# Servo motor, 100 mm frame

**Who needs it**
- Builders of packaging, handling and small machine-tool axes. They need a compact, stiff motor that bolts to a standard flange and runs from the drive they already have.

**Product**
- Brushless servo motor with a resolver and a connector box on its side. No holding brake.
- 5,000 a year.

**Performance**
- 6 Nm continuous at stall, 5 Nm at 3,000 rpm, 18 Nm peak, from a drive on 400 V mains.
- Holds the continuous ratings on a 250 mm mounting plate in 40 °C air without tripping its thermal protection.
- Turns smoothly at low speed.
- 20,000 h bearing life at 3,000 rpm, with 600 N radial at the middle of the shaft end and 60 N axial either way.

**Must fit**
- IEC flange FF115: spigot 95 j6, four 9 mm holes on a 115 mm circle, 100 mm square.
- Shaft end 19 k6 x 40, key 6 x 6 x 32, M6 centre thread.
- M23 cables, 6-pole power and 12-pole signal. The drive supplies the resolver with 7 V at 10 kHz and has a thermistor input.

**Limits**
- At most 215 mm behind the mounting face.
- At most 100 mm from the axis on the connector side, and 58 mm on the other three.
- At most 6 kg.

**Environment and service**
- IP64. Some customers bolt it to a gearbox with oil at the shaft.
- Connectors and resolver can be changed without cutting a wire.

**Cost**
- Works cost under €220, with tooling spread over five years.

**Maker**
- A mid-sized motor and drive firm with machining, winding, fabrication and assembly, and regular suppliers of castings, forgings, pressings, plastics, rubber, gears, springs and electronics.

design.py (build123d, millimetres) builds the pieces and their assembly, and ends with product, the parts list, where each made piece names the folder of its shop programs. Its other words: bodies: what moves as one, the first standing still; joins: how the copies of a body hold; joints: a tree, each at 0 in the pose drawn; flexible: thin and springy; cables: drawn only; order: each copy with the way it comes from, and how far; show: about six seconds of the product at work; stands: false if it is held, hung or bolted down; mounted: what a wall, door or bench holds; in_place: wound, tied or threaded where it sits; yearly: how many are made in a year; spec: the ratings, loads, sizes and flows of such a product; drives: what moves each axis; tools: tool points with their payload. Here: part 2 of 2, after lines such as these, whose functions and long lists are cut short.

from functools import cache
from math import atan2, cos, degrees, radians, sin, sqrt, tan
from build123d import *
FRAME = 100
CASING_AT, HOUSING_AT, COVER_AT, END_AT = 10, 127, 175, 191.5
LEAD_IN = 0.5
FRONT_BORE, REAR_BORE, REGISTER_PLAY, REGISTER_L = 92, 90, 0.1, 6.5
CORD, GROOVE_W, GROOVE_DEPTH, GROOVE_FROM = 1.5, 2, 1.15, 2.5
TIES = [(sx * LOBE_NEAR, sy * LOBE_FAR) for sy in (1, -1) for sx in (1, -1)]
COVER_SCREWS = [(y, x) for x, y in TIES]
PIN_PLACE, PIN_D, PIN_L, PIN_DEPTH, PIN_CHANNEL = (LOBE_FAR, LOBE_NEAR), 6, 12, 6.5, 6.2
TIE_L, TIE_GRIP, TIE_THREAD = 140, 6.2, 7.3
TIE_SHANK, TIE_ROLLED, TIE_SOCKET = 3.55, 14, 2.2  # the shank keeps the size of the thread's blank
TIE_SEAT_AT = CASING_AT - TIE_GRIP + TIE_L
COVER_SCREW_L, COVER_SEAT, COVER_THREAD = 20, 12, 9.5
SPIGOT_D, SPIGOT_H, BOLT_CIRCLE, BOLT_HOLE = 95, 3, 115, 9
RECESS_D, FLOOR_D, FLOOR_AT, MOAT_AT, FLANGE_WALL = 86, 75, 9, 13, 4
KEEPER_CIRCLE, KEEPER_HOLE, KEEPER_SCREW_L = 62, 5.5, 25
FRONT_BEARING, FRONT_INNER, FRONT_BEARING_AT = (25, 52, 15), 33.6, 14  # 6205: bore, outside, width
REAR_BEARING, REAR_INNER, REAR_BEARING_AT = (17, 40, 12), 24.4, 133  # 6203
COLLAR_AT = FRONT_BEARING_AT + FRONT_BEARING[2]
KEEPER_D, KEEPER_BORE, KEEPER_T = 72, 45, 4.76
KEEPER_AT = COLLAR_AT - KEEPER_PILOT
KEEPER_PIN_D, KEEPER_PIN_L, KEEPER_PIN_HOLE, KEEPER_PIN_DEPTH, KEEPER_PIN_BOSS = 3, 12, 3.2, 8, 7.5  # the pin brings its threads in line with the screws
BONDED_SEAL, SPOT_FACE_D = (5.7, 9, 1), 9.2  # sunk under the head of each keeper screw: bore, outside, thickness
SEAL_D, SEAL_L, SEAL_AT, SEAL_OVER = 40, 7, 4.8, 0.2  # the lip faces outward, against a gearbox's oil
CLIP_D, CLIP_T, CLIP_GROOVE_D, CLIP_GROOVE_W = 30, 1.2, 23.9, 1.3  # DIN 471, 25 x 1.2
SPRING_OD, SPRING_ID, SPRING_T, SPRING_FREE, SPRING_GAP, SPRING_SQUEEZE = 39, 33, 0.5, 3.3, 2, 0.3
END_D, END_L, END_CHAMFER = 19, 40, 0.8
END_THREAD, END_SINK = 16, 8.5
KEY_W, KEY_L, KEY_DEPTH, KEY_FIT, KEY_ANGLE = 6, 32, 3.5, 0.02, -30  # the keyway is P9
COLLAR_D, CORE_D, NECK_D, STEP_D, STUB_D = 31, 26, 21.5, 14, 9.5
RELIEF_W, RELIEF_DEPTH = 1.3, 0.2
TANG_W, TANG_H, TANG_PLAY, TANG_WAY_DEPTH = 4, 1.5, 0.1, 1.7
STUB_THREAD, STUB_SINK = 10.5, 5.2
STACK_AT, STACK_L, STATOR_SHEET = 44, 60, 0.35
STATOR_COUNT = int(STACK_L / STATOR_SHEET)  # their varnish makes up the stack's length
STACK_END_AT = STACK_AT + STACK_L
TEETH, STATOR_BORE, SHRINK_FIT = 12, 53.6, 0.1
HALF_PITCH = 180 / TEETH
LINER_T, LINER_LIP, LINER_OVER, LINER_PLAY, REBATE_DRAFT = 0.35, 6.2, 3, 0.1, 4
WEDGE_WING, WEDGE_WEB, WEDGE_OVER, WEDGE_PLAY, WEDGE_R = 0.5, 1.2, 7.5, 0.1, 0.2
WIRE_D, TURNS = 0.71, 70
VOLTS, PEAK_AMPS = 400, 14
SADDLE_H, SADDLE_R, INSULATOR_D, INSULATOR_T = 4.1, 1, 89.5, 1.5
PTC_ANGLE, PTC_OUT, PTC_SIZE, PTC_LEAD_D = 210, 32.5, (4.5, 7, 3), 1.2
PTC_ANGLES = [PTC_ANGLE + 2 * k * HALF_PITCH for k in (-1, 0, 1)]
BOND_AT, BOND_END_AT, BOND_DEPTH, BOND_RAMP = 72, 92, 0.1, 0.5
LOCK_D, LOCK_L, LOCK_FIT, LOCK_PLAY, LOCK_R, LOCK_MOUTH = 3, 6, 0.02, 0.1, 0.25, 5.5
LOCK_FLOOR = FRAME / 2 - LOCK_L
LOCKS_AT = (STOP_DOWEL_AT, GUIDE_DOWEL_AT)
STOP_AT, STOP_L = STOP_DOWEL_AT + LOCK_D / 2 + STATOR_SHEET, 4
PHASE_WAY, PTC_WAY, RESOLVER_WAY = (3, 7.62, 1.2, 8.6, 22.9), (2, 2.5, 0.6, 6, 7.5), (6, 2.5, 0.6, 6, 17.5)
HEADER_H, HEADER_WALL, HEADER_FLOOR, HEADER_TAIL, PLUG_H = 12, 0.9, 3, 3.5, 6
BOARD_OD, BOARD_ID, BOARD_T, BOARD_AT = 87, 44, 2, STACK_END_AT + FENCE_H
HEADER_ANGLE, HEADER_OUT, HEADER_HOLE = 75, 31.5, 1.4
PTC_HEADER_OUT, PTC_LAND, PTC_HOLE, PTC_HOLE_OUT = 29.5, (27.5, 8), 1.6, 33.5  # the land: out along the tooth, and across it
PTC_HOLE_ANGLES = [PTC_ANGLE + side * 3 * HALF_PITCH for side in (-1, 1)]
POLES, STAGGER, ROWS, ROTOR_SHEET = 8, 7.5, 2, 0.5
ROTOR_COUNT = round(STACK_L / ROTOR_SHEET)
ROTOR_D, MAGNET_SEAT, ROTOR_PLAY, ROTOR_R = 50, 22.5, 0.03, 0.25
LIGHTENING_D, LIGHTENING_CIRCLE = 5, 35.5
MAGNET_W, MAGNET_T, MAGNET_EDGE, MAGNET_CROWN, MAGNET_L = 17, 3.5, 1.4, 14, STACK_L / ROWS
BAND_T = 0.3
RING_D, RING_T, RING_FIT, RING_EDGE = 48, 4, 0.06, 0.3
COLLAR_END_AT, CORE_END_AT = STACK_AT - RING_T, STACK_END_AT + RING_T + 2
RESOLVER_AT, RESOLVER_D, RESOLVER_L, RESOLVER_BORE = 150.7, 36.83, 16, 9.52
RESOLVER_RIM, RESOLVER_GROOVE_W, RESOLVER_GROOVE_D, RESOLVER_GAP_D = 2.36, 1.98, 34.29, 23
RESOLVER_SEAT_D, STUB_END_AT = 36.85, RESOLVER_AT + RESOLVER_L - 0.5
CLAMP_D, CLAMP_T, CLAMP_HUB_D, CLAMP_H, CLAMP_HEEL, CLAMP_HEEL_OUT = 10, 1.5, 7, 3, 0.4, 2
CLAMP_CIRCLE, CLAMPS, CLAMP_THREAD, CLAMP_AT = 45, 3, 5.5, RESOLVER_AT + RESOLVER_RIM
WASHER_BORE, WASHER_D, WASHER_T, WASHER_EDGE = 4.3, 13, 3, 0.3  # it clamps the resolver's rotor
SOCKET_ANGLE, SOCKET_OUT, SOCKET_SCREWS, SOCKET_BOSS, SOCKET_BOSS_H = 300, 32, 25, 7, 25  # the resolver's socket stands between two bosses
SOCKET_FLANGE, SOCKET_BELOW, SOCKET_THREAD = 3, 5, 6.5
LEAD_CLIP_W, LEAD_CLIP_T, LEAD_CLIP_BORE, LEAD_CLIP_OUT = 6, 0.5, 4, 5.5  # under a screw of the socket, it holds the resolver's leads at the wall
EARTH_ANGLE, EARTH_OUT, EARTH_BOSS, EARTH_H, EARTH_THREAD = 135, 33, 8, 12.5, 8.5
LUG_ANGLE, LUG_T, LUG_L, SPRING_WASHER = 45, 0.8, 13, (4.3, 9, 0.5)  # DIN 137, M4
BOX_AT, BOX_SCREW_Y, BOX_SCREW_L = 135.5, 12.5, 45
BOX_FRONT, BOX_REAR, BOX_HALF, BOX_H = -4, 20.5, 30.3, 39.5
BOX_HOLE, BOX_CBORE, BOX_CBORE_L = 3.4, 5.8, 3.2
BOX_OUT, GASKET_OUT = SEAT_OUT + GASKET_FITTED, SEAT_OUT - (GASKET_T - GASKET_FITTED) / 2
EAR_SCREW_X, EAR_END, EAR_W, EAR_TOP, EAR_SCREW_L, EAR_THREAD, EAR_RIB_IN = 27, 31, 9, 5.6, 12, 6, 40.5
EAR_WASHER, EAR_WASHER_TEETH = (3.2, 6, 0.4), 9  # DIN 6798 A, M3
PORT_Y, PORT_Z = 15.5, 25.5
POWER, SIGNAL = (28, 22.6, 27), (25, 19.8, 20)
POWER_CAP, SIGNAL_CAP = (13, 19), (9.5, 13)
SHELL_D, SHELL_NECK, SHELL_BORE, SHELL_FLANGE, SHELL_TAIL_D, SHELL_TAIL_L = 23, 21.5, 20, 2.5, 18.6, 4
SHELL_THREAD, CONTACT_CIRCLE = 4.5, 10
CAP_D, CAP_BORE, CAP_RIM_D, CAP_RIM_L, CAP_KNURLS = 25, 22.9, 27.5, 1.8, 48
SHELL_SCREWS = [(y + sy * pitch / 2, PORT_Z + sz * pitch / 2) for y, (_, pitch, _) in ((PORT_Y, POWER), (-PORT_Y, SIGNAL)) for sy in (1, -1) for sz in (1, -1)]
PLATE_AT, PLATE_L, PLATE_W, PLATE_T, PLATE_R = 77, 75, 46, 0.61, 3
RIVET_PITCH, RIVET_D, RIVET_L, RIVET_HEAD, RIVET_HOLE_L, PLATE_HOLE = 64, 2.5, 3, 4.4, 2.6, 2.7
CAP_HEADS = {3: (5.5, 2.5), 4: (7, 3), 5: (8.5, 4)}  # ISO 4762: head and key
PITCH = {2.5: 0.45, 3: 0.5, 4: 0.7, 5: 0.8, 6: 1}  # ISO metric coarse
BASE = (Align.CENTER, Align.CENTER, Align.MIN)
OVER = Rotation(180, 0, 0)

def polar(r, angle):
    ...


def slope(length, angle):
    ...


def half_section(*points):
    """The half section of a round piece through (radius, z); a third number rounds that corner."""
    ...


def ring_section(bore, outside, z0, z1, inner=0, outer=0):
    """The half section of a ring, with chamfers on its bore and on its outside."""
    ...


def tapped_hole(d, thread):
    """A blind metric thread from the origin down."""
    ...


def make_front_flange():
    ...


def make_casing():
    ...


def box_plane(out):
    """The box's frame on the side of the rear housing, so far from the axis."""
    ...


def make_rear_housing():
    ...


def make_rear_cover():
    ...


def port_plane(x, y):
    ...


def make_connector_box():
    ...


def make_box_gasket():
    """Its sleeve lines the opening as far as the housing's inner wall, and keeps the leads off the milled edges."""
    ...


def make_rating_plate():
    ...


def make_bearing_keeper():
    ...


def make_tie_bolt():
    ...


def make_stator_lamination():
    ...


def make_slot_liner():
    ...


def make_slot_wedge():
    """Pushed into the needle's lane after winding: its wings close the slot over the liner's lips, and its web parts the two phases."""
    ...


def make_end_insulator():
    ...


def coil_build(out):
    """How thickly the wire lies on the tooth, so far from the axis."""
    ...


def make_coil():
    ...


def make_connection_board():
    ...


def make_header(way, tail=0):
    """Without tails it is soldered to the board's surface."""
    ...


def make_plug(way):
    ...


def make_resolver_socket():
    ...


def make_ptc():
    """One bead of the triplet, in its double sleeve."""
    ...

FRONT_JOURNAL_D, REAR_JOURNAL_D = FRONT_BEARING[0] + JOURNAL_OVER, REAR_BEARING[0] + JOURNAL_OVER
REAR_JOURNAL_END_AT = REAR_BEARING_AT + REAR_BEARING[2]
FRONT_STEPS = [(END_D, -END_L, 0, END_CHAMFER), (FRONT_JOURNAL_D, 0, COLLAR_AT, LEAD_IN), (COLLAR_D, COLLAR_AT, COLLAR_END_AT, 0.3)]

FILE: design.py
REAR_STEPS = [(STUB_D, STUB_END_AT, RESOLVER_AT, LEAD_IN), (STEP_D, RESOLVER_AT, REAR_JOURNAL_END_AT, 0.3), (REAR_JOURNAL_D, REAR_JOURNAL_END_AT, REAR_BEARING_AT, LEAD_IN),
              (NECK_D, REAR_BEARING_AT, CORE_END_AT, 0.3), (CORE_D, CORE_END_AT, COLLAR_END_AT, LEAD_IN)]
# Diameter of the seat, and the front edge of the grinding relief at its shoulder
RELIEFS = [(END_D, -RELIEF_W), (FRONT_BEARING[0], COLLAR_AT - RELIEF_W), (CORE_D, COLLAR_END_AT), (REAR_BEARING[0], REAR_BEARING_AT), (STUB_D, RESOLVER_AT)]
TANG_WAY_FROM, TANG_WAY_TO = STACK_AT - TANG_W / 2, CORE_END_AT + TANG_W


def shaft_contour(steps):
    """(radius, z) along the steps, from the shaft's end inward."""
    points = []
    for d, start, end, lead in steps:
        points += [(d / 2 - lead, start), (d / 2, start + (lead if end > start else -lead)), (d / 2, end)]
    return points


def make_shaft():
    with BuildPart() as shaft:
        revolve(half_section((0, -END_L), *shaft_contour(FRONT_STEPS), *reversed(shaft_contour(REAR_STEPS)), (0, STUB_END_AT)), Axis.Z)
        for d, z in RELIEFS:
            revolve(ring_section(d - 2 * RELIEF_DEPTH, d + 1, z, z + RELIEF_W), Axis.Z, mode=Mode.SUBTRACT)
        revolve(ring_section(CLIP_GROOVE_D, COLLAR_D, FRONT_BEARING_AT - CLIP_GROOVE_W, FRONT_BEARING_AT), Axis.Z, mode=Mode.SUBTRACT)
        for end, size, thread, sink in ((Pos(Z=-END_L) * OVER, 6, END_THREAD, END_SINK), (Pos(Z=STUB_END_AT), 4, STUB_THREAD, STUB_SINK)):
            with Locations(end):
                add(tapped_hole(size, thread), mode=Mode.SUBTRACT)
                Cone(0, sink / 2, slope(sink / 2, 60), align=(Align.CENTER, Align.CENTER, Align.MAX), mode=Mode.SUBTRACT)
        with BuildSketch(Plane.YZ.offset(END_D / 2 - KEY_DEPTH)), Locations((0, -END_L / 2)):
            SlotOverall(KEY_L, KEY_W - KEY_FIT, rotation=90)
        extrude(amount=KEY_W, mode=Mode.SUBTRACT)
        with BuildSketch(Plane.YZ.offset(CORE_D / 2 - TANG_WAY_DEPTH)), Locations((0, (TANG_WAY_FROM + TANG_WAY_TO) / 2)):
            SlotOverall(TANG_WAY_TO - TANG_WAY_FROM, TANG_W, rotation=90)
        extrude(amount=TANG_W, mode=Mode.SUBTRACT)
    return shaft.part


def make_rotor_lamination():
    """Its poles stand half the stagger off its tang, so the second row is the same sheet turned over."""
    with BuildPart() as lamination:
        with BuildSketch() as outline:
            Circle(ROTOR_D / 2)
            with PolarLocations(MAGNET_SEAT, POLES, STAGGER / 2):
                Rectangle(MAGNET_T, MAGNET_W + 0.1, align=(Align.MIN, Align.CENTER), mode=Mode.SUBTRACT)
            fillet(outline.vertices(), ROTOR_R)
            Circle((CORE_D + ROTOR_PLAY) / 2, mode=Mode.SUBTRACT)
            with Locations((CORE_D / 2 - TANG_H, 0)):
                RectangleRounded(2 * TANG_H, TANG_W - TANG_PLAY, ROTOR_R, align=(Align.MIN, Align.CENTER))
            with PolarLocations(LIGHTENING_CIRCLE / 2, POLES, STAGGER / 2):
                Circle(LIGHTENING_D / 2, mode=Mode.SUBTRACT)
        extrude(amount=ROTOR_SHEET)
    return lamination.part


def make_magnet():
    crown, half, edge = MAGNET_SEAT + MAGNET_T, MAGNET_W / 2, MAGNET_SEAT + MAGNET_EDGE
    with BuildPart() as magnet:
        with BuildSketch() as section:
            with BuildLine():
                Polyline(polar(crown, MAGNET_CROWN), (edge, half), (MAGNET_SEAT, half), (MAGNET_SEAT, -half), (edge, -half), polar(crown, -MAGNET_CROWN))
                CenterArc((0, 0), crown, -MAGNET_CROWN, 2 * MAGNET_CROWN)
            make_face()
            chamfer(section.vertices().group_by(Axis.X)[0], 0.3)
        extrude(amount=MAGNET_L)
    return magnet.part


def make_ring(bore, outside, length, inner=0, outer=0):
    with BuildPart() as ring:
        revolve(ring_section(bore, outside, 0, length, inner, outer), Axis.Z)
    return ring.part


def make_magnet_band():
    return make_ring(2 * (MAGNET_SEAT + MAGNET_T), 2 * (MAGNET_SEAT + MAGNET_T + BAND_T), STACK_L)


def make_balance_ring():
    return make_ring(CORE_D - RING_FIT, RING_D, RING_T, RING_EDGE, RING_EDGE)


def make_key():
    with BuildPart() as key:
        with BuildSketch():
            SlotOverall(KEY_L, KEY_W)
        extrude(amount=KEY_W)
        chamfer(key.edges().filter_by(Axis.Z, reverse=True), 0.3)
    return key.part


# ---------------------------------------------------------------- bought parts


def ball_track(bearing, play):
    """The section of the row of balls."""
    bore, outside, width = bearing
    with BuildSketch(Plane.XZ) as track:
        with Locations(((bore + outside) / 4, width / 2)):
            Circle(0.15 * (outside - bore) + play)
    return track.sketch


def make_inner_ring(bearing, land):
    with BuildPart() as ring:
        revolve(ring_section(bearing[0], land, 0, bearing[2], inner=0.6), Axis.Z)
        revolve(ball_track(bearing, 0.02), Axis.Z, mode=Mode.SUBTRACT)
    return ring.part


def make_outer_ring(bearing, land):
    # Balls, cage and shields are drawn as one with the outer ring
    with BuildPart() as ring:
        revolve(ring_section(land + 0.2, bearing[1], 0, bearing[2], outer=0.6), Axis.Z)
        revolve(ball_track(bearing, 0), Axis.Z)
    return ring.part


def make_circlip():
    with BuildPart() as clip:
        with BuildSketch():
            with Locations((-0.6, 0)):
                Circle(CLIP_D / 2 - 0.6)
            with PolarLocations(CLIP_D / 2 - 0.8, 2, -11, 44):
                Circle(2.2)
                Circle(1, mode=Mode.SUBTRACT)
            Circle(CLIP_GROOVE_D / 2, mode=Mode.SUBTRACT)
            Rectangle(CLIP_D, 1.5, align=(Align.MIN, Align.CENTER), mode=Mode.SUBTRACT)
        extrude(amount=CLIP_T)
    return clip.part


def make_wave_spring():
    # Three waves. Squeezed from their free height they give 85 N; they are drawn only a little higher than their gap
    rise = (SPRING_GAP + SPRING_SQUEEZE - SPRING_T) / 2
    with BuildPart() as spring:
        for start in (0, 120, 240):
            rims = [Edge.make_spline([Vector(*polar(d / 2, a), rise * (1 - cos(radians(3 * a)))) for a in range(start, start + 121, 10)],
                                     [Vector(*polar(1, a + 90)) for a in (start, start + 120)]) for d in (SPRING_ID, SPRING_OD)]
            add(Solid.extrude(Face.make_surface_from_curves(*rims), (0, 0, SPRING_T)))
    return spring.part


def make_lip_seal():
    shaft, outside = FRONT_BEARING[0] / 2, (SEAL_D + SEAL_OVER) / 2
    with BuildPart() as seal:
        revolve(half_section((shaft + 0.6, 0), (outside - 0.4, 0), (outside, 0.4), (outside, SEAL_L - 0.4), (outside - 0.4, SEAL_L), (outside - 1.8, SEAL_L),
                             (outside - 1.8, 1.8), (shaft + 2.2, 1.8), (shaft + 2.2, SEAL_L - 1), (shaft + 0.8, SEAL_L - 1), (shaft - 0.25, SEAL_L - 2.2),
                             (shaft + 0.6, 2.5)), Axis.Z)
    return seal.part


def make_o_ring(bore):
    with BuildPart() as ring:
        Torus((bore - CORD) / 2, CORD / 2)
    return ring.part


def make_resolver_stator():
    with BuildPart() as stator:
        revolve(ring_section(RESOLVER_GAP_D + 0.3, RESOLVER_D, 0, RESOLVER_L, outer=0.3), Axis.Z)
        for z in (RESOLVER_RIM, RESOLVER_L - RESOLVER_RIM - RESOLVER_GROOVE_W):
            revolve(ring_section(RESOLVER_GROOVE_D, RESOLVER_D + 1, z, z + RESOLVER_GROOVE_W), Axis.Z, mode=Mode.SUBTRACT)
    return stator.part


def make_resolver_rotor():
    return make_ring(RESOLVER_BORE, RESOLVER_GAP_D - 0.3, RESOLVER_L, 0.4, 0.3)


def make_resolver_washer():
    return make_ring(WASHER_BORE, WASHER_D, WASHER_T, outer=WASHER_EDGE)


def make_resolver_clamp():
    with BuildPart() as clamp:
        Cylinder(CLAMP_D / 2, CLAMP_T, align=BASE)
        Cylinder(CLAMP_HUB_D / 2, CLAMP_H, align=BASE)
        with BuildSketch():
            Circle(CLAMP_D / 2)
            split(bisect_by=Plane.YZ.offset(CLAMP_HEEL_OUT))
        extrude(amount=-CLAMP_HEEL)
        Hole(3.2 / 2)
    return clamp.part


def make_earth_lug():
    with BuildPart() as lug:
        with BuildSketch():
            Circle(4)
            Rectangle(LUG_L - 4, 3.4, align=(Align.MIN, Align.CENTER))
            Circle(4.3 / 2, mode=Mode.SUBTRACT)
        extrude(amount=LUG_T)
        with BuildSketch(Plane.YZ.offset(LUG_L)), Locations((0, 2)):
            Circle(1.9)
        extrude(amount=-5.5)
    return lug.part


def make_lead_clip():
    with BuildPart() as clip:
        with BuildSketch():
            Circle(LEAD_CLIP_W / 2)
            Rectangle(LEAD_CLIP_OUT, LEAD_CLIP_W, align=(Align.MIN, Align.CENTER))
            Circle(3.2 / 2, mode=Mode.SUBTRACT)
        extrude(amount=LEAD_CLIP_T)
        with BuildSketch(Plane.XZ) as curl, Locations((LEAD_CLIP_OUT, LEAD_CLIP_T + LEAD_CLIP_BORE / 2)):
            Circle(LEAD_CLIP_BORE / 2 + LEAD_CLIP_T)
            Circle(LEAD_CLIP_BORE / 2, mode=Mode.SUBTRACT)
            Rectangle(LEAD_CLIP_BORE, LEAD_CLIP_BORE, align=(Align.MAX, Align.MAX), mode=Mode.SUBTRACT)
        extrude(curl.sketch, LEAD_CLIP_W / 2, both=True)
    return clip.part


def make_ear_washer():
    bore, outside, thickness = EAR_WASHER
    with BuildPart() as washer:
        with BuildSketch():
            Circle(outside / 2)
            Circle(bore / 2, mode=Mode.SUBTRACT)
            with PolarLocations(outside / 2, EAR_WASHER_TEETH):
                Rectangle(1.4, 0.3, mode=Mode.SUBTRACT)
        extrude(amount=thickness)
    return washer.part


def make_receptacle(sizes, contacts, contact_d):
    side, pitch, length = sizes
    with BuildPart() as shell:
        with BuildSketch():
            RectangleRounded(side, side, 2.5)
            with GridLocations(pitch, pitch, 2, 2):
                Circle(2.7 / 2, mode=Mode.SUBTRACT)
        extrude(amount=SHELL_FLANGE)
        revolve(half_section((0, -SHELL_TAIL_L), (SHELL_TAIL_D / 2 - LEAD_IN, -SHELL_TAIL_L), (SHELL_TAIL_D / 2, LEAD_IN - SHELL_TAIL_L), (SHELL_TAIL_D / 2, 0),
                             (SHELL_NECK / 2, 0), (SHELL_NECK / 2, length - 13.5), (SHELL_D / 2, length - 13.5), (SHELL_D / 2, length - 12.5),
                             (SHELL_NECK / 2, length - 12.5), (SHELL_NECK / 2, length - 11), (SHELL_D / 2, length - 11), (SHELL_D / 2, length - LEAD_IN),
                             (SHELL_D / 2 - LEAD_IN, length), (SHELL_BORE / 2, length), (SHELL_BORE / 2, length - 12), (0, length - 12)), Axis.Z)
        if sizes == POWER:  # spanner flats
            with BuildSketch(Plane.XY.offset(SHELL_FLANGE + 2)):
                RegularPolygon(SHELL_D / 2, 8, major_radius=False, rotation=22.5)
            extrude(amount=4)
        with BuildSketch(Plane.XY.offset(length - 12)):
            with Locations(*contacts):
                Circle(contact_d / 2)
            with Locations((0, SHELL_BORE / 2)):  # the key
                Rectangle(2, 2)
        extrude(amount=9)
    return shell.part


POWER_CONTACTS = [*[polar(CONTACT_CIRCLE / 2, 234 - 72 * k) for k in range(5)], (0, 0)]
SIGNAL_CONTACTS = [*[polar(CONTACT_CIRCLE / 2 + 1.5, 140 + 40 * k) for k in range(9)], *[polar(CONTACT_CIRCLE / 4, 120 * k) for k in range(3)]]


def make_power_connector():
    return make_receptacle(POWER, POWER_CONTACTS, 2)


def make_signal_connector():
    return make_receptacle(SIGNAL, SIGNAL_CONTACTS, 1)


def make_power_cap():
    length, inside = POWER_CAP[1], POWER[2] - POWER_CAP[0]
    with BuildPart() as cap:
        revolve(half_section((CAP_BORE / 2, inside), (CAP_BORE / 2, 0.4), (CAP_BORE / 2 + 0.4, 0), (CAP_D / 2, 0), (CAP_D / 2, length - CAP_RIM_L),
                             (CAP_RIM_D / 2, length - CAP_RIM_L), (CAP_RIM_D / 2, length), (0, length), (0, length - 1), (SHELL_BORE / 2, length - 1),
                             (SHELL_BORE / 2, inside)), Axis.Z)
        with BuildSketch(Plane.XY.offset(length)), PolarLocations(CAP_RIM_D / 2, CAP_KNURLS):
            Rectangle(0.8, 0.8, rotation=45)
        extrude(amount=-CAP_RIM_L, mode=Mode.SUBTRACT)
    return cap.part


def make_signal_cap():
    length, inside = SIGNAL_CAP[1], SIGNAL[2] - SIGNAL_CAP[0]
    with BuildPart() as cap:
        revolve(half_section((CAP_BORE / 2, inside), (CAP_BORE / 2, 0.4), (CAP_BORE / 2 + 0.4, 0), (CAP_D / 2, 0), (CAP_D / 2, length - CAP_RIM_L, 0.8),
                             (CAP_RIM_D / 2, length - CAP_RIM_L / 2), (CAP_RIM_D / 2, length), (0, length), (0, inside)), Axis.Z)
    return cap.part


def make_spring_pin(d, length):
    """ISO 8752."""
    with BuildPart() as pin:
        revolve(ring_section(0.6 * d, d, 0, length, outer=d / 12), Axis.Z)
        Box(d, d / 10, 2 * length, align=(Align.MIN, Align.CENTER, Align.CENTER), mode=Mode.SUBTRACT)
    return pin.part


def make_stator_dowel():
    with BuildPart() as dowel:
        Cylinder(LOCK_D / 2, LOCK_L, align=BASE)
        chamfer(dowel.edges().filter_by(GeomType.CIRCLE), 0.3)
    return dowel.part


def shank_points(d, length):
    tip = 0.12 * d
    return (0, -length), (d / 2 - tip, -length), (d / 2, tip - length), (d / 2, 0)


def make_cap_screw(d, length):
    """ISO 4762."""
    head, key = CAP_HEADS[d]
    with BuildPart() as screw:
        revolve(half_section(*shank_points(d, length), (head / 2, 0), (head / 2, 0.9 * d), (head / 2 - 0.1 * d, d), (0, d)), Axis.Z)
        with BuildSketch(Plane.XY.offset(d)):
            RegularPolygon(key / 2, 6, major_radius=False)
        extrude(amount=-0.55 * d, mode=Mode.SUBTRACT)
    return screw.part


def make_dome_head(d, length, head, height, key=0):
    """An ISO 7380 button head screw, or without a socket an ISO 8746 drive rivet."""
    with BuildPart() as screw:
        with BuildSketch(Plane.XZ):
            with BuildLine():
                Polyline((head / 5, height), (0, height), *shank_points(d, length), (head / 2, 0), (head / 2, 0.15 * height))
                RadiusArc((head / 5, height), (head / 2, 0.15 * height), head / 2)
            make_face()
        revolve(axis=Axis.Z)
        if key:
            with BuildSketch(Plane.XY.offset(height)):
                RegularPolygon(key / 2, 6, major_radius=False)
            extrude(amount=-0.7 * height, mode=Mode.SUBTRACT)
    return screw.part


# ---------------------------------------------------------------- assembly

AXIS_Z = FRAME / 2
MOTOR = Plane.YZ.shift_origin((0, 0, AXIS_Z)).location
ROTOR = MOTOR * Rot(Z=KEY_ANGLE)
HOUSING = MOTOR * Pos(Z=HOUSING_AT)
BOX = HOUSING * box_plane(BOX_OUT).location
POWER_PORT, SIGNAL_PORT = (BOX * port_plane(BOX_REAR, y).location for y in (PORT_Y, -PORT_Y))
HEADER, PTC_HEADER = (MOTOR * Rot(Z=angle) * Pos(out, 0, BOARD_AT + BOARD_T) for angle, out in ((HEADER_ANGLE, HEADER_OUT), (PTC_ANGLE, PTC_HEADER_OUT)))
SOCKET = HOUSING * Rot(Z=SOCKET_ANGLE) * Pos(SOCKET_OUT, 0, SOCKET_BOSS_H - SOCKET_BELOW)
LEAD_CLIP = SOCKET * Pos(0, -SOCKET_SCREWS / 2, SOCKET_BELOW + SOCKET_FLANGE) * Rot(Z=-degrees(atan2(SOCKET_SCREWS / 2, SOCKET_OUT)))  # it points away from the axis
PTCS = [MOTOR * Rot(Z=angle) * Pos(PTC_OUT, 0, STACK_END_AT + SADDLE_H + coil_build(PTC_OUT)) * Rot(Y=-HALF_PITCH) for angle in PTC_ANGLES]
EARTH = HOUSING * Pos(*polar(EARTH_OUT, EARTH_ANGLE), EARTH_H) * Rot(Z=LUG_ANGLE)
PLATE = Pos(PLATE_AT, 0, FRAME)
GROOVE_MIDDLE = GROOVE_FROM + GROOVE_W / 2
SHEETS_AT = [STACK_AT + k * STACK_L / STATOR_COUNT for k in range(STATOR_COUNT)]

if __name__ == "__main__":
    stator_lamination, rotor_lamination = make_stator_lamination(), make_rotor_lamination()
    insulator, liner, coil, magnet, balance_ring = make_end_insulator(), make_slot_liner(), make_coil(), make_magnet(), make_balance_ring()
    rear_o_ring, spring_pin, clamp = make_o_ring(REAR_BORE), make_spring_pin(PIN_D, PIN_L), make_resolver_clamp()
    wedge, ptc, dowel, bonded_seal = make_slot_wedge(), make_ptc(), make_stator_dowel(), make_ring(*BONDED_SEAL)
    keeper_screw, tie_bolt, cover_screw = make_cap_screw(5, KEEPER_SCREW_L), make_tie_bolt(), make_cap_screw(4, COVER_SCREW_L)
    box_screw, clamp_screw, socket_screw = make_cap_screw(3, BOX_SCREW_L), make_cap_screw(3, 8), make_cap_screw(3, 8)
    connector_screw, rivet = make_dome_head(2.5, 6, 4.7, 1.4, 1.5), make_dome_head(RIVET_D, RIVET_L, RIVET_HEAD, 1.5)
    assembly = Compound(children=[
        MOTOR * Pos(Z=CASING_AT) * make_casing(),  # Casing-1
        MOTOR * make_front_flange(),  # Front flange-1
        HOUSING * make_rear_housing(),  # Rear housing-1
        MOTOR * Pos(Z=COVER_AT) * make_rear_cover(),  # Rear cover-1
        MOTOR * Pos(Z=CASING_AT + GROOVE_MIDDLE) * make_o_ring(FRONT_BORE),  # Front O-ring-1
        *[MOTOR * Pos(Z=face - GROOVE_MIDDLE) * rear_o_ring for face in (HOUSING_AT, COVER_AT)],  # Rear O-ring
        *[MOTOR * Pos(*PIN_PLACE, z) * spring_pin for z in (CASING_AT - PIN_DEPTH, HOUSING_AT + PIN_DEPTH - PIN_L)],  # Spring pin
        *[MOTOR * Pos(x, y, TIE_SEAT_AT) * tie_bolt for x, y in TIES],  # Tie bolt
        *[MOTOR * Pos(x, y, COVER_AT + COVER_SEAT) * cover_screw for x, y in COVER_SCREWS],  # Cover screw
        *[MOTOR * Pos(Z=at) * Rot(Z=180 if STOP_AT <= at < STOP_AT + STOP_L else 0) * stator_lamination for at in SHEETS_AT],  # Stator lamination
        *[Pos(at, 0, AXIS_Z + LOCK_FLOOR) * dowel for at in LOCKS_AT],  # Stator dowel
        *[MOTOR * Pos(Z=STACK_AT - LINER_OVER) * Rot(Z=(2 * k + 1) * HALF_PITCH) * liner for k in range(TEETH)],  # Slot liner
        MOTOR * Pos(Z=STACK_AT) * OVER * insulator,  # End insulator-1
        MOTOR * Pos(Z=STACK_END_AT) * insulator,  # End insulator-2
        *[MOTOR * Pos(Z=STACK_AT + STACK_L / 2) * Rot(Z=2 * k * HALF_PITCH) * coil for k in range(TEETH)],  # Coil
        *[MOTOR * Pos(Z=STACK_AT - WEDGE_OVER) * Rot(Z=(2 * k + 1) * HALF_PITCH) * wedge for k in range(TEETH)],  # Slot wedge
        *[place * ptc for place in PTCS],  # PTC sensor
        MOTOR * Pos(Z=BOARD_AT) * make_connection_board(),  # Connection board-1
        HEADER * make_header(PHASE_WAY, HEADER_TAIL),  # Phase header-1
        HEADER * Pos(Z=HEADER_H) * make_plug(PHASE_WAY),  # Phase plug-1
        PTC_HEADER * make_header(PTC_WAY),  # PTC header-1
        PTC_HEADER * Pos(Z=HEADER_H) * make_plug(PTC_WAY),  # PTC plug-1
        ROTOR * make_shaft(),  # Shaft-1
        ROTOR * Pos(END_D / 2 - KEY_DEPTH, 0, -END_L / 2) * Rot(Y=90) * make_key(),  # Key-1
        *[ROTOR * Pos(Z=z) * balance_ring for z in (COLLAR_END_AT, STACK_END_AT)],  # Balance ring
        *[ROTOR * Pos(Z=STACK_AT + k * ROTOR_SHEET) * rotor_lamination for k in range(ROTOR_COUNT // ROWS)],  # Rotor lamination
        *[ROTOR * Pos(Z=STACK_AT + (k + 1) * ROTOR_SHEET) * OVER * rotor_lamination for k in range(ROTOR_COUNT // ROWS, ROTOR_COUNT)],  # Rotor lamination
        *[ROTOR * Pos(Z=STACK_AT + row * MAGNET_L) * Rot(Z=k * 360 / POLES + (0.5 - row) * STAGGER) * magnet for row in range(ROWS) for k in range(POLES)],  # Magnet
        ROTOR * Pos(Z=STACK_AT) * make_magnet_band(),  # Magnet band-1
        MOTOR * Pos(Z=FRONT_BEARING_AT) * make_inner_ring(FRONT_BEARING, FRONT_INNER),  # Front bearing inner ring-1
        MOTOR * Pos(Z=FRONT_BEARING_AT) * make_outer_ring(FRONT_BEARING, FRONT_INNER),  # Front bearing outer ring-1
        MOTOR * Pos(Z=REAR_BEARING_AT) * make_inner_ring(REAR_BEARING, REAR_INNER),  # Rear bearing inner ring-1
        MOTOR * Pos(Z=REAR_BEARING_AT) * make_outer_ring(REAR_BEARING, REAR_INNER),  # Rear bearing outer ring-1
        ROTOR * Pos(Z=FRONT_BEARING_AT - CLIP_T) * make_circlip(),  # Circlip-1
        MOTOR * Pos(Z=SEAL_AT + SEAL_L) * OVER * make_lip_seal(),  # Lip seal-1
        MOTOR * Pos(Z=KEEPER_AT) * make_bearing_keeper(),  # Bearing keeper-1
        MOTOR * Pos(KEEPER_CIRCLE / 2, 0, KEEPER_AT + KEEPER_T - KEEPER_PIN_L) * make_spring_pin(KEEPER_PIN_D, KEEPER_PIN_L),  # Keeper pin-1
        *[MOTOR * Pos(*polar(KEEPER_CIRCLE / 2, 45 + 90 * k), FLOOR_AT) * bonded_seal for k in range(4)],  # Bonded seal
        *[MOTOR * Pos(*polar(KEEPER_CIRCLE / 2, 45 + 90 * k), FLOOR_AT) * OVER * keeper_screw for k in range(4)],  # Keeper screw
        MOTOR * Pos(Z=REAR_JOURNAL_END_AT - SPRING_SQUEEZE / 2) * make_wave_spring(),  # Wave spring-1
        MOTOR * Pos(Z=RESOLVER_AT) * make_resolver_stator(),  # Resolver stator-1
        ROTOR * Pos(Z=RESOLVER_AT) * make_resolver_rotor(),  # Resolver rotor-1
        ROTOR * Pos(Z=RESOLVER_AT + RESOLVER_L) * make_resolver_washer(),  # Resolver washer-1
        ROTOR * Pos(Z=RESOLVER_AT + RESOLVER_L + WASHER_T) * make_cap_screw(4, 12),  # Resolver screw-1
        *[MOTOR * Rot(Z=k * 360 / CLAMPS) * Pos(CLAMP_CIRCLE / 2, 0, CLAMP_AT) * clamp for k in range(CLAMPS)],  # Resolver clamp
        *[MOTOR * Pos(*polar(CLAMP_CIRCLE / 2, k * 360 / CLAMPS), CLAMP_AT + CLAMP_H) * clamp_screw for k in range(CLAMPS)],  # Clamp screw
        SOCKET * make_resolver_socket(),  # Resolver socket-1
        SOCKET * Pos(Z=HEADER_H) * make_plug(RESOLVER_WAY),  # Resolver plug-1
        LEAD_CLIP * make_lead_clip(),  # Lead clip-1
        SOCKET * Pos(0, SOCKET_SCREWS / 2, SOCKET_BELOW + SOCKET_FLANGE) * socket_screw,  # Socket screw-1
        LEAD_CLIP * Pos(Z=LEAD_CLIP_T) * socket_screw,  # Socket screw-2
        EARTH * make_earth_lug(),  # Earth lug-1
        EARTH * Pos(Z=LUG_T) * make_ring(*SPRING_WASHER),  # Earth washer-1
        EARTH * Pos(Z=LUG_T + SPRING_WASHER[2]) * make_cap_screw(4, 8),  # Earth screw-1
        BOX * Pos(Z=GASKET_OUT - BOX_OUT) * make_box_gasket(),  # Box gasket-1
        BOX * make_connector_box(),  # Connector box-1
        *[BOX * Pos(0, side * BOX_SCREW_Y, BOX_H - BOX_CBORE_L) * box_screw for side in (1, -1)],  # Box screw
        BOX * Pos(EAR_SCREW_X, 0, EAR_TOP) * make_ear_washer(),  # Ear washer-1
        BOX * Pos(EAR_SCREW_X, 0, EAR_TOP + EAR_WASHER[2]) * make_cap_screw(3, EAR_SCREW_L),  # Ear screw-1
        POWER_PORT * make_power_connector(),  # Power connector-1
        SIGNAL_PORT * make_signal_connector(),  # Signal connector-1
        *[BOX * Location((BOX_REAR + SHELL_FLANGE, y, z), (0, 90, 0)) * connector_screw for y, z in SHELL_SCREWS],  # Connector screw
        POWER_PORT * Pos(Z=POWER_CAP[0]) * make_power_cap(),  # Power dust cap-1
        SIGNAL_PORT * Pos(Z=SIGNAL_CAP[0]) * make_signal_cap(),  # Signal dust cap-1
        PLATE * make_rating_plate(),  # Rating plate-1
        *[PLATE * Pos(side * RIVET_PITCH / 2, 0, PLATE_T) * rivet for side in (-1, 1)],  # Drive rivet
    ])


def copies(name, count):
    return [f"{name}-{k + 1}" for k in range(count)]


def put(names, way, travel):
    return {"put": [names] if isinstance(names, str) else names, "from": list(way), "travel": travel}


def spot(frame, x=0, y=0, z=0):
    return (frame * Pos(x, y, z)).position


def level(point, at):
    """The point, moved along the motor to that distance behind the mounting face."""
    return Vector(at, point.Y, point.Z)


def lead(d, colour, *corners):
    """A lead along straight runs, with a bend of three diameters' radius, and a little more, at each corner."""
    ways = [(b - a).normalized() for a, b in zip(corners, corners[1:])]
    stations = [(corners[0], ways[0])]
    for corner, before, after in zip(corners[1:], ways, ways[1:]):
        reach = slope(BEND * d, before.get_angle(after) / 2)
        if (corner - before * reach - stations[-1][0]).length > d:
            stations.append((corner - before * reach, before))
        stations.append((corner + after * reach, after))
    if (corners[-1] - stations[-1][0]).length < d:
        stations.pop()
    stations.append((corners[-1], ways[-1]))
    return {"d": d, "finish": f"{colour} plastic", "through": [["frame", list(at), list(way)] for at, way in stations]}


def pole(frame, way, k, z):
    poles, pitch = way[:2]
    return spot(frame, 0, (k - (poles - 1) / 2) * pitch, z)


def harness_lead(d, colour, port, contact, route, end, via=None):
    """From a contact of a receptacle, through the box and the sleeve, and by the points of via, or in a loop, to its end in the rear housing."""
    run_at, lane, riser, loop_at = route
    start, turn = spot(port, *contact, -SHELL_TAIL_L), spot(MOTOR, riser, lane, run_at)
    return lead(d, colour, start, level(start, run_at), spot(MOTOR, -BOX_OUT, lane, run_at), turn, *(via or [level(turn, loop_at)]), level(end[0], loop_at), *end)


def power_lead(pin, colour, route, *end, via=None):
    return harness_lead(POWER_LEAD_D, colour, POWER_PORT, POWER_CONTACTS[pin - 1], route, end, via)


def signal_lead(pin, colour, route, header, way, k, via=None):
    return harness_lead(SIGNAL_LEAD_D, colour, SIGNAL_PORT, SIGNAL_CONTACTS[pin - 1], route, [pole(header, way, k, HEADER_H + PLUG_H)], via)


def phase_lead(k, pin, colour, route):
    """Low between hub and wall, and too short to reach what turns."""
    return power_lead(pin, colour, route, pole(HEADER, PHASE_WAY, k, HEADER_H + PLUG_H), via=[spot(MOTOR, *polar(*PHASE_TURN), route[3])])


def clipped_lead(k, pin, colour, route):
    """Along the wall in a bundle of three pairs, through the clip, and up behind the resolver's plug."""
    out, up = (0.5 - k % 2) * BUNDLE_PITCH, (1 - k // 2) * BUNDLE_PITCH
    radius, angle, at = BUNDLE_TURN
    turn = spot(MOTOR, *polar(radius + 2 * out, angle), at + 2 * up)
    held = [spot(LEAD_CLIP, LEAD_CLIP_OUT + out, along, LEAD_CLIP_T + LEAD_CLIP_BORE / 2 + up) for along in (-LEAD_CLIP_W, LEAD_CLIP_W / 2)]
    rise = pole(SOCKET * Pos(X=BUNDLE_RISE + out), RESOLVER_WAY, k, 0)
    return signal_lead(pin, colour, route, SOCKET, RESOLVER_WAY, k, [turn, *held, level(rise, held[1].X), level(rise, route[3])])

def resolver_lead(k, colour):
    """Out of the resolver's side, down beside the hub, and up into the socket."""
    end = pole(SOCKET, RESOLVER_WAY, k, 0)
    inward, across = spot(SOCKET, -1) - spot(SOCKET), (end - spot(SOCKET)).length
    side = level(end + inward * (SOCKET_OUT - sqrt((RESOLVER_D / 2) ** 2 - across**2)), RESOLVER_AT + RESOLVER_L / 2)
    drop, low = level(end + inward * 2 * BEND * SIGNAL_LEAD_D, side.X), end.X - 2 * BEND * SIGNAL_LEAD_D
    return lead(SIGNAL_LEAD_D, colour, side, drop, level(drop, low), level(end, low), end)


def ptc_end(k, side, beyond=0):
    return spot(PTCS[k], 0, side * (PTC_SIZE[1] / 2 + beyond), PTC_SIZE[2] / 2)


def ptc_link(k):
    """From one bead to the next."""
    return lead(PTC_LEAD_D, "yellow", ptc_end(k, 1), ptc_end(k, 1, slope(PTC_OUT, HALF_PITCH) - PTC_SIZE[1] / 2), ptc_end(k + 1, -1))


def ptc_lead(side):
    """From an outer bead up through the board, and over to its land beside the header."""
    start, top = ptc_end(1 + side, side), BOARD_AT + BOARD_T
    hole = spot(MOTOR, *polar(PTC_HOLE_OUT, PTC_HOLE_ANGLES[side > 0]), start.X)
    land, arch = spot(MOTOR * Rot(Z=PTC_ANGLE), PTC_LAND[0], side * PTC_LAND[1], top), top + BEND * PTC_LEAD_D
    return lead(PTC_LEAD_D, "blue", start, hole, level(hole, arch), level(land, arch), land)


POWER_LEAD_D, SIGNAL_LEAD_D, BEND = 2, 1, 3.3
# Pin, colour and route, in the order of the plug's poles. A route: its level in the box, its lane in the sleeve, where it rises, and the level of its loop
PHASE_LEADS = [(6, "grey", (145.3, 9.5, -37, 154)), (2, "brown", (142.8, 12.5, -39, 151)), (1, "black", (145.3, 6.5, -31, 148))]
EARTH_ROUTE = (145.3, 15.5, -34, 159)
RESOLVER_LEADS = [(10, "orange", (148.5, -9.5, -33, 171)), (7, "white", (148.5, -8, -32.5, 171)), (12, "black", (144.5, -12.5, -33, 171)),
                  (11, "red", (144.5, -11, -32.5, 171)), (2, "yellow", (143, -6.5, -31, 171)), (1, "blue", (143, -5, -30.5, 171))]
PTC_LEADS = [(9, "white", (146, -14, -36, 165)), (8, "white", (147.3, -15.5, -36, 165))]
PHASE_TURN, BUNDLE_TURN = (34, 128), (36, 220, 153)  # where the leads turn along the wall: radius, angle and level
BUNDLE_PITCH, BUNDLE_RISE = 1.25, 7.3  # from lead to lead, and how far outside its plug the bundle rises
FRONT, REAR, SIDE, UP = (-1, 0, 0), (1, 0, 0), (0, -1, 0), (0, 0, 1)
STATOR_SHEETS, ROTOR_SHEETS = copies("Stator lamination", STATOR_COUNT), copies("Rotor lamination", ROTOR_COUNT)
COILS, LINERS, MAGNETS = copies("Coil", TEETH), copies("Slot liner", TEETH), copies("Magnet", ROWS * POLES)
WEDGES, BEADS = copies("Slot wedge", TEETH), copies("PTC sensor", len(PTCS))
PLUGS = [("Phase plug-1", "Phase header-1"), ("PTC plug-1", "PTC header-1"), ("Resolver plug-1", "Resolver socket-1")]
BLACK = "#2b2d2e paint"

product = {
    "name": "Brushless servo motor, 100 mm frame, 6 Nm",
    "yearly": 5000,
    "pieces": {
        # The flange's face and recess stay bright; its rim and back are painted black like the body
        "Front flange": {"folder": "front_flange", "material": "aluminium A380", "finish": "aluminium",
                         "threads": [{"male": False, "d": 4, "pitch": PITCH[4], "from": [x, y, CASING_AT], "to": [x, y, CASING_AT - TIE_THREAD]} for x, y in TIES]},
        "Casing": {"folder": "casing", "material": "aluminium 6063-T6", "finish": BLACK},
        "Rear housing": {"folder": "rear_housing", "material": "aluminium A380", "finish": BLACK},
        "Rear cover": {"folder": "rear_cover", "material": "aluminium A380", "finish": BLACK},
        "Connector box": {"folder": "connector_box", "material": "aluminium A380", "finish": BLACK},
        "Box gasket": {"folder": "box_gasket", "material": "rubber NBR", "finish": "black rubber"},
        "Rating plate": {"folder": "rating_plate", "material": "aluminium 5052-H32", "finish": "aluminium"},
        "Bearing keeper": {"folder": "bearing_keeper", "material": "structural steel S355", "finish": "zinc steel"},
        "Stator lamination": {"folder": "stator_lamination", "material": "electrical steel M270-35A", "finish": "steel"},
        "Slot liner": {"folder": "slot_liner", "material": "PPSU", "finish": "white plastic"},
        "Slot wedge": {"folder": "slot_wedge", "material": "PPSU", "finish": "#d9b36a plastic"},
        "End insulator": {"folder": "end_insulator", "material": "PPS-GF40", "finish": "black plastic"},
        "Connection board": {"folder": "connection_board", "material": "FR4", "finish": "green plastic"},
        "Shaft": {"folder": "shaft", "material": "steel C45", "finish": "steel"},
        "Rotor lamination": {"folder": "rotor_lamination", "material": "electrical steel M400-50A", "finish": "steel"},
        "Balance ring": {"folder": "balance_ring", "material": "aluminium 6061-T6", "finish": "aluminium"},
        "Resolver washer": {"folder": "resolver_washer", "material": "stainless steel 303", "finish": "steel"},
        "Tie bolt": {"folder": "tie_bolt", "material": "bolt steel 23MnB4", "finish": "zinc steel",
                     "threads": [{"male": True, "d": 4, "pitch": PITCH[4], "from": [0, 0, -TIE_L], "to": [0, 0, TIE_ROLLED - TIE_L]}]},
        "Coil": {"bought": f"enamelled copper winding wire {WIRE_D} mm, class H, 11.5 m for {TURNS} turns", "material": "copper", "finish": "copper", "grams": 41},
        "Magnet band": {"bought": "resin-impregnated glass banding tape 0.3 mm", "material": "glass fibre", "finish": "#c9c08a plastic", "grams": 5},
        "Magnet": {"bought": f"NdFeB arc magnet N42UH {MAGNET_W} x {MAGNET_T} x {MAGNET_L:g}, nickel plated", "material": "NdFeB", "finish": "nickel", "grams": 11.2},
        "PTC sensor": {"bought": "bead of a PTC thermistor triplet, 130 C, DIN 44082; reinforced insulation of beads and leads, tested at 4 kV",
                       "finish": "blue plastic", "grams": 0.3},
        # The housings of all plugs, headers and the socket are rated for 150 C.
        "Phase header": {"bought": "keyed board connector, 3 tinned brass terminals, 7.62 mm pitch, 630 V 16 A", "material": "PPS-GF40", "finish": "green plastic", "grams": 2},
        "Phase plug": {"bought": "keyed and latching plug connector, 3 tinned crimp terminals, 7.62 mm pitch, 630 V 16 A", "material": "PPS-GF40", "finish": "green plastic", "grams": 4},
        "PTC header": {"bought": "keyed surface-mount connector, 2 tinned brass terminals, 2.5 mm pitch, 3 A", "material": "PPS-GF40", "finish": "white plastic", "grams": 0.6},
        "PTC plug": {"bought": "keyed and latching plug connector, 2 tinned crimp terminals, 2.5 mm pitch, 3 A", "material": "PPS-GF40", "finish": "white plastic", "grams": 0.6},
        "Resolver socket": {"bought": "keyed socket connector with screw flange, 6 tinned crimp terminals, 2.5 mm pitch, 3 A", "material": "PPS-GF40", "finish": "white plastic", "grams": 2},
        "Resolver plug": {"bought": "keyed and latching plug connector, 6 tinned crimp terminals, 2.5 mm pitch, 3 A", "material": "PPS-GF40", "finish": "white plastic", "grams": 1.5},
        "Lead clip": {"bought": "screw-down wire clip for M3, steel strip with a soft coat for 150 C, bent round the leads", "material": "steel", "finish": "black plastic", "grams": 0.4},
        "Resolver stator": {"bought": "brushless resolver size 15, 2 poles, 7 V 10 kHz", "finish": "steel", "grams": 55},
        "Resolver rotor": {"bought": "brushless resolver size 15, 2 poles, 7 V 10 kHz", "finish": "copper", "grams": 30},
        "Resolver clamp": {"bought": "synchro clamp with heel, 10 x 3, for M3", "material": "stainless steel 304", "finish": "steel", "grams": 1},
        # Both bearings are ordered as 2Z/C3: two shields, wider clearance, and polyurea grease for 150 C.
        "Front bearing inner ring": {"bought": "BEARING 6205", "grams": 38},
        "Front bearing outer ring": {"bought": "BEARING 6205", "grams": 90},
        "Rear bearing inner ring": {"bought": "BEARING 6203", "grams": 18},
        "Rear bearing outer ring": {"bought": "BEARING 6203", "grams": 47},
        "Circlip": {"bought": "circlip DIN 471 25 x 1.2", "material": "spring steel", "finish": "blackened steel", "grams": 2, "flexible": True},
        "Wave spring": {"bought": f"bearing preload wave washer {SPRING_OD} x {SPRING_ID} x {SPRING_T}, free height {SPRING_FREE}", "material": "spring steel", "finish": "blackened steel", "grams": 1, "flexible": True},
        "Lip seal": {"bought": "radial shaft seal DIN 3760 A 25 x 40 x 7", "material": "rubber FKM", "finish": "black rubber", "grams": 9},
        "Bonded seal": {"bought": "bonded seal for M5, 5.7 x 9 x 1, steel ring with a rubber lip", "material": "steel", "finish": "blackened steel", "grams": 0.3},
        "Front O-ring": {"bought": "ORING 89x1.5", "material": "rubber FKM"},
        "Rear O-ring": {"bought": "ORING 87x1.5", "material": "rubber FKM"},
        "Key": {"bought": "parallel key DIN 6885 A 6 x 6 x 32", "material": "steel C45", "finish": "steel", "grams": 9},
        "Spring pin": {"bought": "spring pin ISO 8752 6 x 12", "material": "spring steel", "finish": "blackened steel", "grams": 1.6},
        "Keeper pin": {"bought": f"spring pin ISO 8752 {KEEPER_PIN_D} x {KEEPER_PIN_L}", "material": "spring steel", "finish": "blackened steel", "grams": 0.4},
        "Stator dowel": {"bought": f"ISO2338 {LOCK_D}x{LOCK_L}"},
        "Earth washer": {"bought": "DIN137 M4"},
        "Ear washer": {"bought": "serrated lock washer DIN 6798 A 3.2", "material": "spring steel", "finish": "zinc steel", "grams": 0.05},
        "Earth lug": {"bought": "crimp ring terminal M4, 1 mm2", "material": "copper", "finish": "zinc steel", "grams": 1},
        "Power connector": {"bought": "M23 flange receptacle, 6 poles, 630 V 28 A, IP67, with flange seal; its earth contact is bonded to its shell",
                            "material": "zinc", "finish": "#35383a paint", "grams": 50},
        "Signal connector": {"bought": "M23 flange receptacle, 12 poles, 160 V 7 A, IP67, with flange seal", "material": "zinc", "finish": "#35383a paint", "grams": 35},
        "Power dust cap": {"bought": "knurled dust cap for M23", "material": "LDPE", "finish": "#2b2d2e plastic", "grams": 3},
        "Signal dust cap": {"bought": "flanged dust cap for M23", "material": "LDPE", "finish": "black plastic", "grams": 2},
        "Drive rivet": {"bought": "round head grooved pin ISO 8746 2.5 x 3", "material": "steel", "finish": "nickel", "grams": 0.2},
        # Tie bolts and screws, except the earth and ear screws, are set with thread-locking compound, which has no join of its own
        "Cover screw": {"bought": f"ISO4762 M4x{COVER_SCREW_L}", "finish": "blackened steel"},
        "Keeper screw": {"bought": f"ISO4762 M5x{KEEPER_SCREW_L}", "finish": "blackened steel"},
        "Box screw": {"bought": f"ISO4762 M3x{BOX_SCREW_L}", "finish": "blackened steel"},
        "Ear screw": {"bought": f"ISO4762 M3x{EAR_SCREW_L}", "finish": "zinc steel"},
        "Clamp screw": {"bought": "ISO4762 M3x8"},
        "Socket screw": {"bought": "ISO4762 M3x8"},
        "Resolver screw": {"bought": "ISO4762 M4x12"},
        "Earth screw": {"bought": "ISO4762 M4x8"},
        "Connector screw": {"bought": "ISO7380 M2.5x6", "finish": "blackened steel"},
    },
    "bodies": {
        "frame": ["Casing-1"],
        "rotor": ["Shaft-1", "Key-1", *copies("Balance ring", 2), *ROTOR_SHEETS, *MAGNETS, "Magnet band-1", "Front bearing inner ring-1",
                  "Rear bearing inner ring-1", "Circlip-1", "Resolver rotor-1", "Resolver washer-1", "Resolver screw-1"],
    },
    "joins": [
        # The sheets of both stacks are bonded by their varnish.
        *[[a, b, "glue"] for sheets in (STATOR_SHEETS, ROTOR_SHEETS) for a, b in zip(sheets, sheets[1:])],
        ["Balance ring-1", ROTOR_SHEETS[0], "glue"], ["Balance ring-2", ROTOR_SHEETS[-1], "glue"],
        # The casing, with epoxy in its groove, is heated to 150 C and shrunk over the stator, not pressed
        *[[sheet, "Casing-1", "press"] for sheet, at in zip(STATOR_SHEETS, SHEETS_AT) if at < BOND_AT - BOND_RAMP or BOND_END_AT + BOND_RAMP < at + STATOR_SHEET < STACK_END_AT - GROOVE_W],
        *[[sheet, "Casing-1", "glue"] for sheet, at in zip(STATOR_SHEETS, SHEETS_AT) if BOND_AT <= at < BOND_END_AT],
        *[[dowel, "Casing-1", "press"] for dowel in copies("Stator dowel", 2)],
        *[[sheet, "Shaft-1", "glue"] for sheet in ROTOR_SHEETS],
        # What bonds liners, wedges, coils, insulators and board is the resin that the whole stator is impregnated with
        *[[coil, end, "tie"] for coil in COILS for end in copies("End insulator", 2)],
        *[[liner, piece, "glue"] for pieces in (COILS, WEDGES) for liner, piece in zip(LINERS, pieces)],
        ["End insulator-1", STATOR_SHEETS[0], "glue"], ["End insulator-2", STATOR_SHEETS[-1], "glue"],
        ["Connection board-1", "End insulator-2", "glue"],
        *[[bead, COILS[round(angle / (2 * HALF_PITCH))], "glue"] for bead, angle in zip(BEADS, PTC_ANGLES)],
        *[[coil, "Connection board-1", "solder"] for coil in COILS],
        ["Phase header-1", "Connection board-1", "solder"], ["PTC header-1", "Connection board-1", "solder"],
        *[[plug, header, "press"] for plug, header in PLUGS],  # each is pushed on by hand and held by its own latch
        *[[magnet, ROTOR_SHEETS[(2 * (k // POLES) + 1) * ROTOR_COUNT // (2 * ROWS)], "glue"] for k, magnet in enumerate(MAGNETS)],
        *[["Magnet band-1", magnet, "glue"] for magnet in MAGNETS],
        *[[piece, "Shaft-1", "press"] for piece in (*copies("Balance ring", 2), "Key-1", "Front bearing inner ring-1", "Rear bearing inner ring-1")],
        ["Circlip-1", "Shaft-1", "snap"], ["Lip seal-1", "Front flange-1", "press"], ["Bearing keeper-1", "Front bearing outer ring-1", "press"],
        # Spring pins and grooved rivets are oversize until they are driven in, and are drawn as fitted
        ["Spring pin-1", "Front flange-1", "press"], ["Spring pin-2", "Rear housing-1", "press"], ["Keeper pin-1", "Bearing keeper-1", "press"],
        *[[rivet, "Casing-1", "press"] for rivet in copies("Drive rivet", 2)],
        ["Power dust cap-1", "Power connector-1", "press"], ["Signal dust cap-1", "Signal connector-1", "press"],
    ],
    "joints": [{"name": "shaft", "type": "hinge", "on": "frame", "moves": "rotor", "at": [0, 0, AXIS_Z], "axis": [1, 0, 0]}],
    # 280 turns a phase give, with hot magnets, 6 Nm for 3.9 A and 18 Nm for 14 A; 5 Nm at 3,000 rpm takes 310 V.
    # As for all servo motors, the rated torque is the lasting torque at stall, and falls to 5 Nm at full speed. At either point, on a 250 mm mounting plate
    # in air of 40 C, the winding (2 ohm a phase, cold) reaches about 120 C; the PTCs trip at 130 C, and the insulation bears 180 C.
    "drives": [{"joint": "shaft", "by": [STATOR_SHEETS[STATOR_COUNT // 4], "Magnet-1"], "rated": 6, "peak": 18, "speed": 18000, "brake": False}],
    "tools": [{"on": "Shaft-1", "at": [-END_L / 2, 0, AXIS_Z], "payload_kg": 60}],
    # The drive stands in a cabinet of its own, with the fuses, the current limit and the stop circuit (safe torque off); all leads end at the two receptacles.
    # Phases, 400 V, 3.9 A, 14 A peak: drive -> power pins 1, 2, 6 -> 1 mm2 leads -> phase plug -> board -> four coils each -> star point.
    # Earth: power pin 3 -> 1 mm2 lead -> lug on the rear housing -> the bare joint faces, and the box's bare feet and ear screw;
    # also pin 3 -> the receptacle's shell -> the box's bare rear face. The lead is green and yellow
    # Resolver, 7 V at 10 kHz, 50 mA: signal pins 10, 7 (excitation), 2, 1 (sine), 11, 12 (cosine) -> resolver plug -> socket -> the resolver's own leads.
    # PTCs, 2.5 V, 2 mA: the drive's thermistor input -> signal pins 8, 9 -> PTC plug -> board, 6 from any bare phase copper -> three beads in series.
    "cables": [
        *[phase_lead(k, *row) for k, row in enumerate(PHASE_LEADS)],
        power_lead(3, "green", EARTH_ROUTE, spot(EARTH, LUG_L + BEND * POWER_LEAD_D, 0, 2), spot(EARTH, LUG_L, 0, 2)),
        *[clipped_lead(k, *row) for k, row in enumerate(RESOLVER_LEADS)],
        *[resolver_lead(k, colour) for k, (_, colour, _) in enumerate(RESOLVER_LEADS)],
        *[signal_lead(*row, PTC_HEADER, PTC_WAY, k) for k, row in enumerate(PTC_LEADS)],
        ptc_lead(-1), ptc_link(0), ptc_link(1), ptc_lead(1),
    ],
    # Tightening, in Nm: keeper screws 2, tie bolts 1.8, cover, earth and resolver screws 2, box and ear screws 1, connector and socket screws 0.4, clamp screws 0.25.
    "order": [
        # Both headers are soldered to the bare board, while its underside is open.
        {"group": "board", "steps": [{"put": ["Connection board-1"]}, put(["Phase header-1", "PTC header-1"], REAR, 10)]},
        {"group": "stator", "steps": [
            {"put": [STATOR_SHEETS[0]]}, *[put(sheet, REAR, 5) for sheet in STATOR_SHEETS[1:]],
            put(LINERS, REAR, 70), put("End insulator-1", FRONT, 10), put("End insulator-2", REAR, 10),
            {"put": COILS, "in_place": "wound"}, put(WEDGES, REAR, 90),
            put(BEADS, REAR, 15), put("@board", REAR, 10)]},
        {"group": "rotor", "steps": [
            {"put": ["Shaft-1"]}, put("Balance ring-1", REAR, 130), *[put(sheet, REAR, 125) for sheet in ROTOR_SHEETS], put("Balance ring-2", REAR, 65),
            *[put(magnet, (0, *polar(1, KEY_ANGLE + k * 360 / POLES + (0.5 - k // POLES) * STAGGER)), 10) for k, magnet in enumerate(MAGNETS)],
            {"put": ["Magnet band-1"], "in_place": "wound"},
            put(["Rear bearing inner ring-1", "Rear bearing outer ring-1"], REAR, 40)]},
        {"group": "front end", "steps": [
            {"put": ["Front flange-1"]}, put("Lip seal-1", REAR, 30), put("Front O-ring-1", REAR, 20), put("Spring pin-1", REAR, 30)]},
        {"group": "front bearing", "steps": [
            {"put": ["Bearing keeper-1"]}, put("Keeper pin-1", FRONT, 10), put(["Front bearing inner ring-1", "Front bearing outer ring-1"], FRONT, 10)]},
        {"group": "running gear", "steps": [
            {"put": ["@rotor"]}, put("@front bearing", FRONT, 75),
            put("Circlip-1", FRONT, 60), put("@front end", FRONT, 75), put(copies("Bonded seal", 4), FRONT, 15), put(copies("Keeper screw", 4), FRONT, 40)]},
        {"group": "rear end", "steps": [
            {"put": ["Rear housing-1"]}, put("Wave spring-1", FRONT, 30), put("Rear O-ring-1", FRONT, 10), put("Spring pin-2", FRONT, 15)]},
        # The leads come with their plugs on. Their free ends go through the gasket, in at the box's mouth and out at the ports,
        # and are crimped into the receptacles outside, before these are screwed on.
        {"group": "box", "steps": [
            {"put": ["Connector box-1"]}, put(["Power connector-1", "Signal connector-1"], REAR, 10), put(copies("Connector screw", 8), REAR, 35)]},
        {"group": "cover", "steps": [{"put": ["Rear cover-1"]}, put("Rear O-ring-2", FRONT, 10)]},
        {"put": ["Casing-1"]}, put("Stator dowel-2", UP, 10), put("@stator", FRONT, 125), put("Stator dowel-1", UP, 10),
        put("@running gear", FRONT, 160), put("@rear end", REAR, 50), put(copies("Tie bolt", 4), REAR, 175),
        # The resolver's rotor is clamped near electrical zero; its stator is turned the last degrees before its clamps are tightened.
        put("Resolver rotor-1", REAR, 30), put("Resolver washer-1", REAR, 15), put("Resolver screw-1", REAR, 25), put("Resolver stator-1", REAR, 30),
        *[{"put": [name], "path": [[0, *polar(1.5, k * 360 / CLAMPS)], [30, 0, 0]]} for k, name in enumerate(copies("Resolver clamp", CLAMPS))],
        put(copies("Clamp screw", CLAMPS), REAR, 30), put("Resolver socket-1", REAR, 35), put("Lead clip-1", REAR, 30), put(copies("Socket screw", 2), REAR, 30),
        # Plugs and lug go in through the side opening, wire end last, and are drawn out at the open rear; then the box is set down.
        # Once the plugs are on, the resolver's leads are laid into their clip, and it is bent shut.
        put("Box gasket-1", SIDE, 15), put("@box", SIDE, 15), put(copies("Box screw", 2), SIDE, 50), put("Ear washer-1", SIDE, 45), put("Ear screw-1", SIDE, 45),
        put("Earth lug-1", REAR, 40), put("Earth washer-1", REAR, 40), put("Earth screw-1", REAR, 45), put([plug for plug, _ in PLUGS], REAR, 60),
        put("@cover", REAR, 15), put(copies("Cover screw", 4), REAR, 30),
        put("Rating plate-1", UP, 10), put(copies("Drive rivet", 2), UP, 10), put("Key-1", (0, *polar(1, KEY_ANGLE)), 10),
        put(["Power dust cap-1", "Signal dust cap-1"], REAR, 20),
    ],
    "show": [{"move": {"shaft": 90}, "seconds": 0.7}, {"move": {"shaft": 180}, "seconds": 0.7}, {"move": {"shaft": 270}, "seconds": 0.7},
             {"move": {"shaft": -90}, "seconds": 1.2}, {"move": {"shaft": 1080}, "seconds": 3, "steady": True}],
    "stands": False,
    "mounted": ["Front flange-1"],
    # The volts are those of the drive's mains; the motor itself only ever gets the drive's current-controlled output
    "spec": {"size": [END_L + END_AT, FRAME / 2 + BOX_OUT + BOX_H, FRAME], "grams": 4700, "volts": VOLTS, "watts": 1570, "ip": 64,
             "mates": [["Front flange-1", f"PCD {BOLT_CIRCLE}"], ["Shaft-1", "M6"]],
             "loads": [{"on": "Shaft-1", "newtons": 600, "way": [0, 0, -1], "at": [-END_L / 2, 0, AXIS_Z]}, {"joint": "shaft", "newton_metres": 18}]},
}
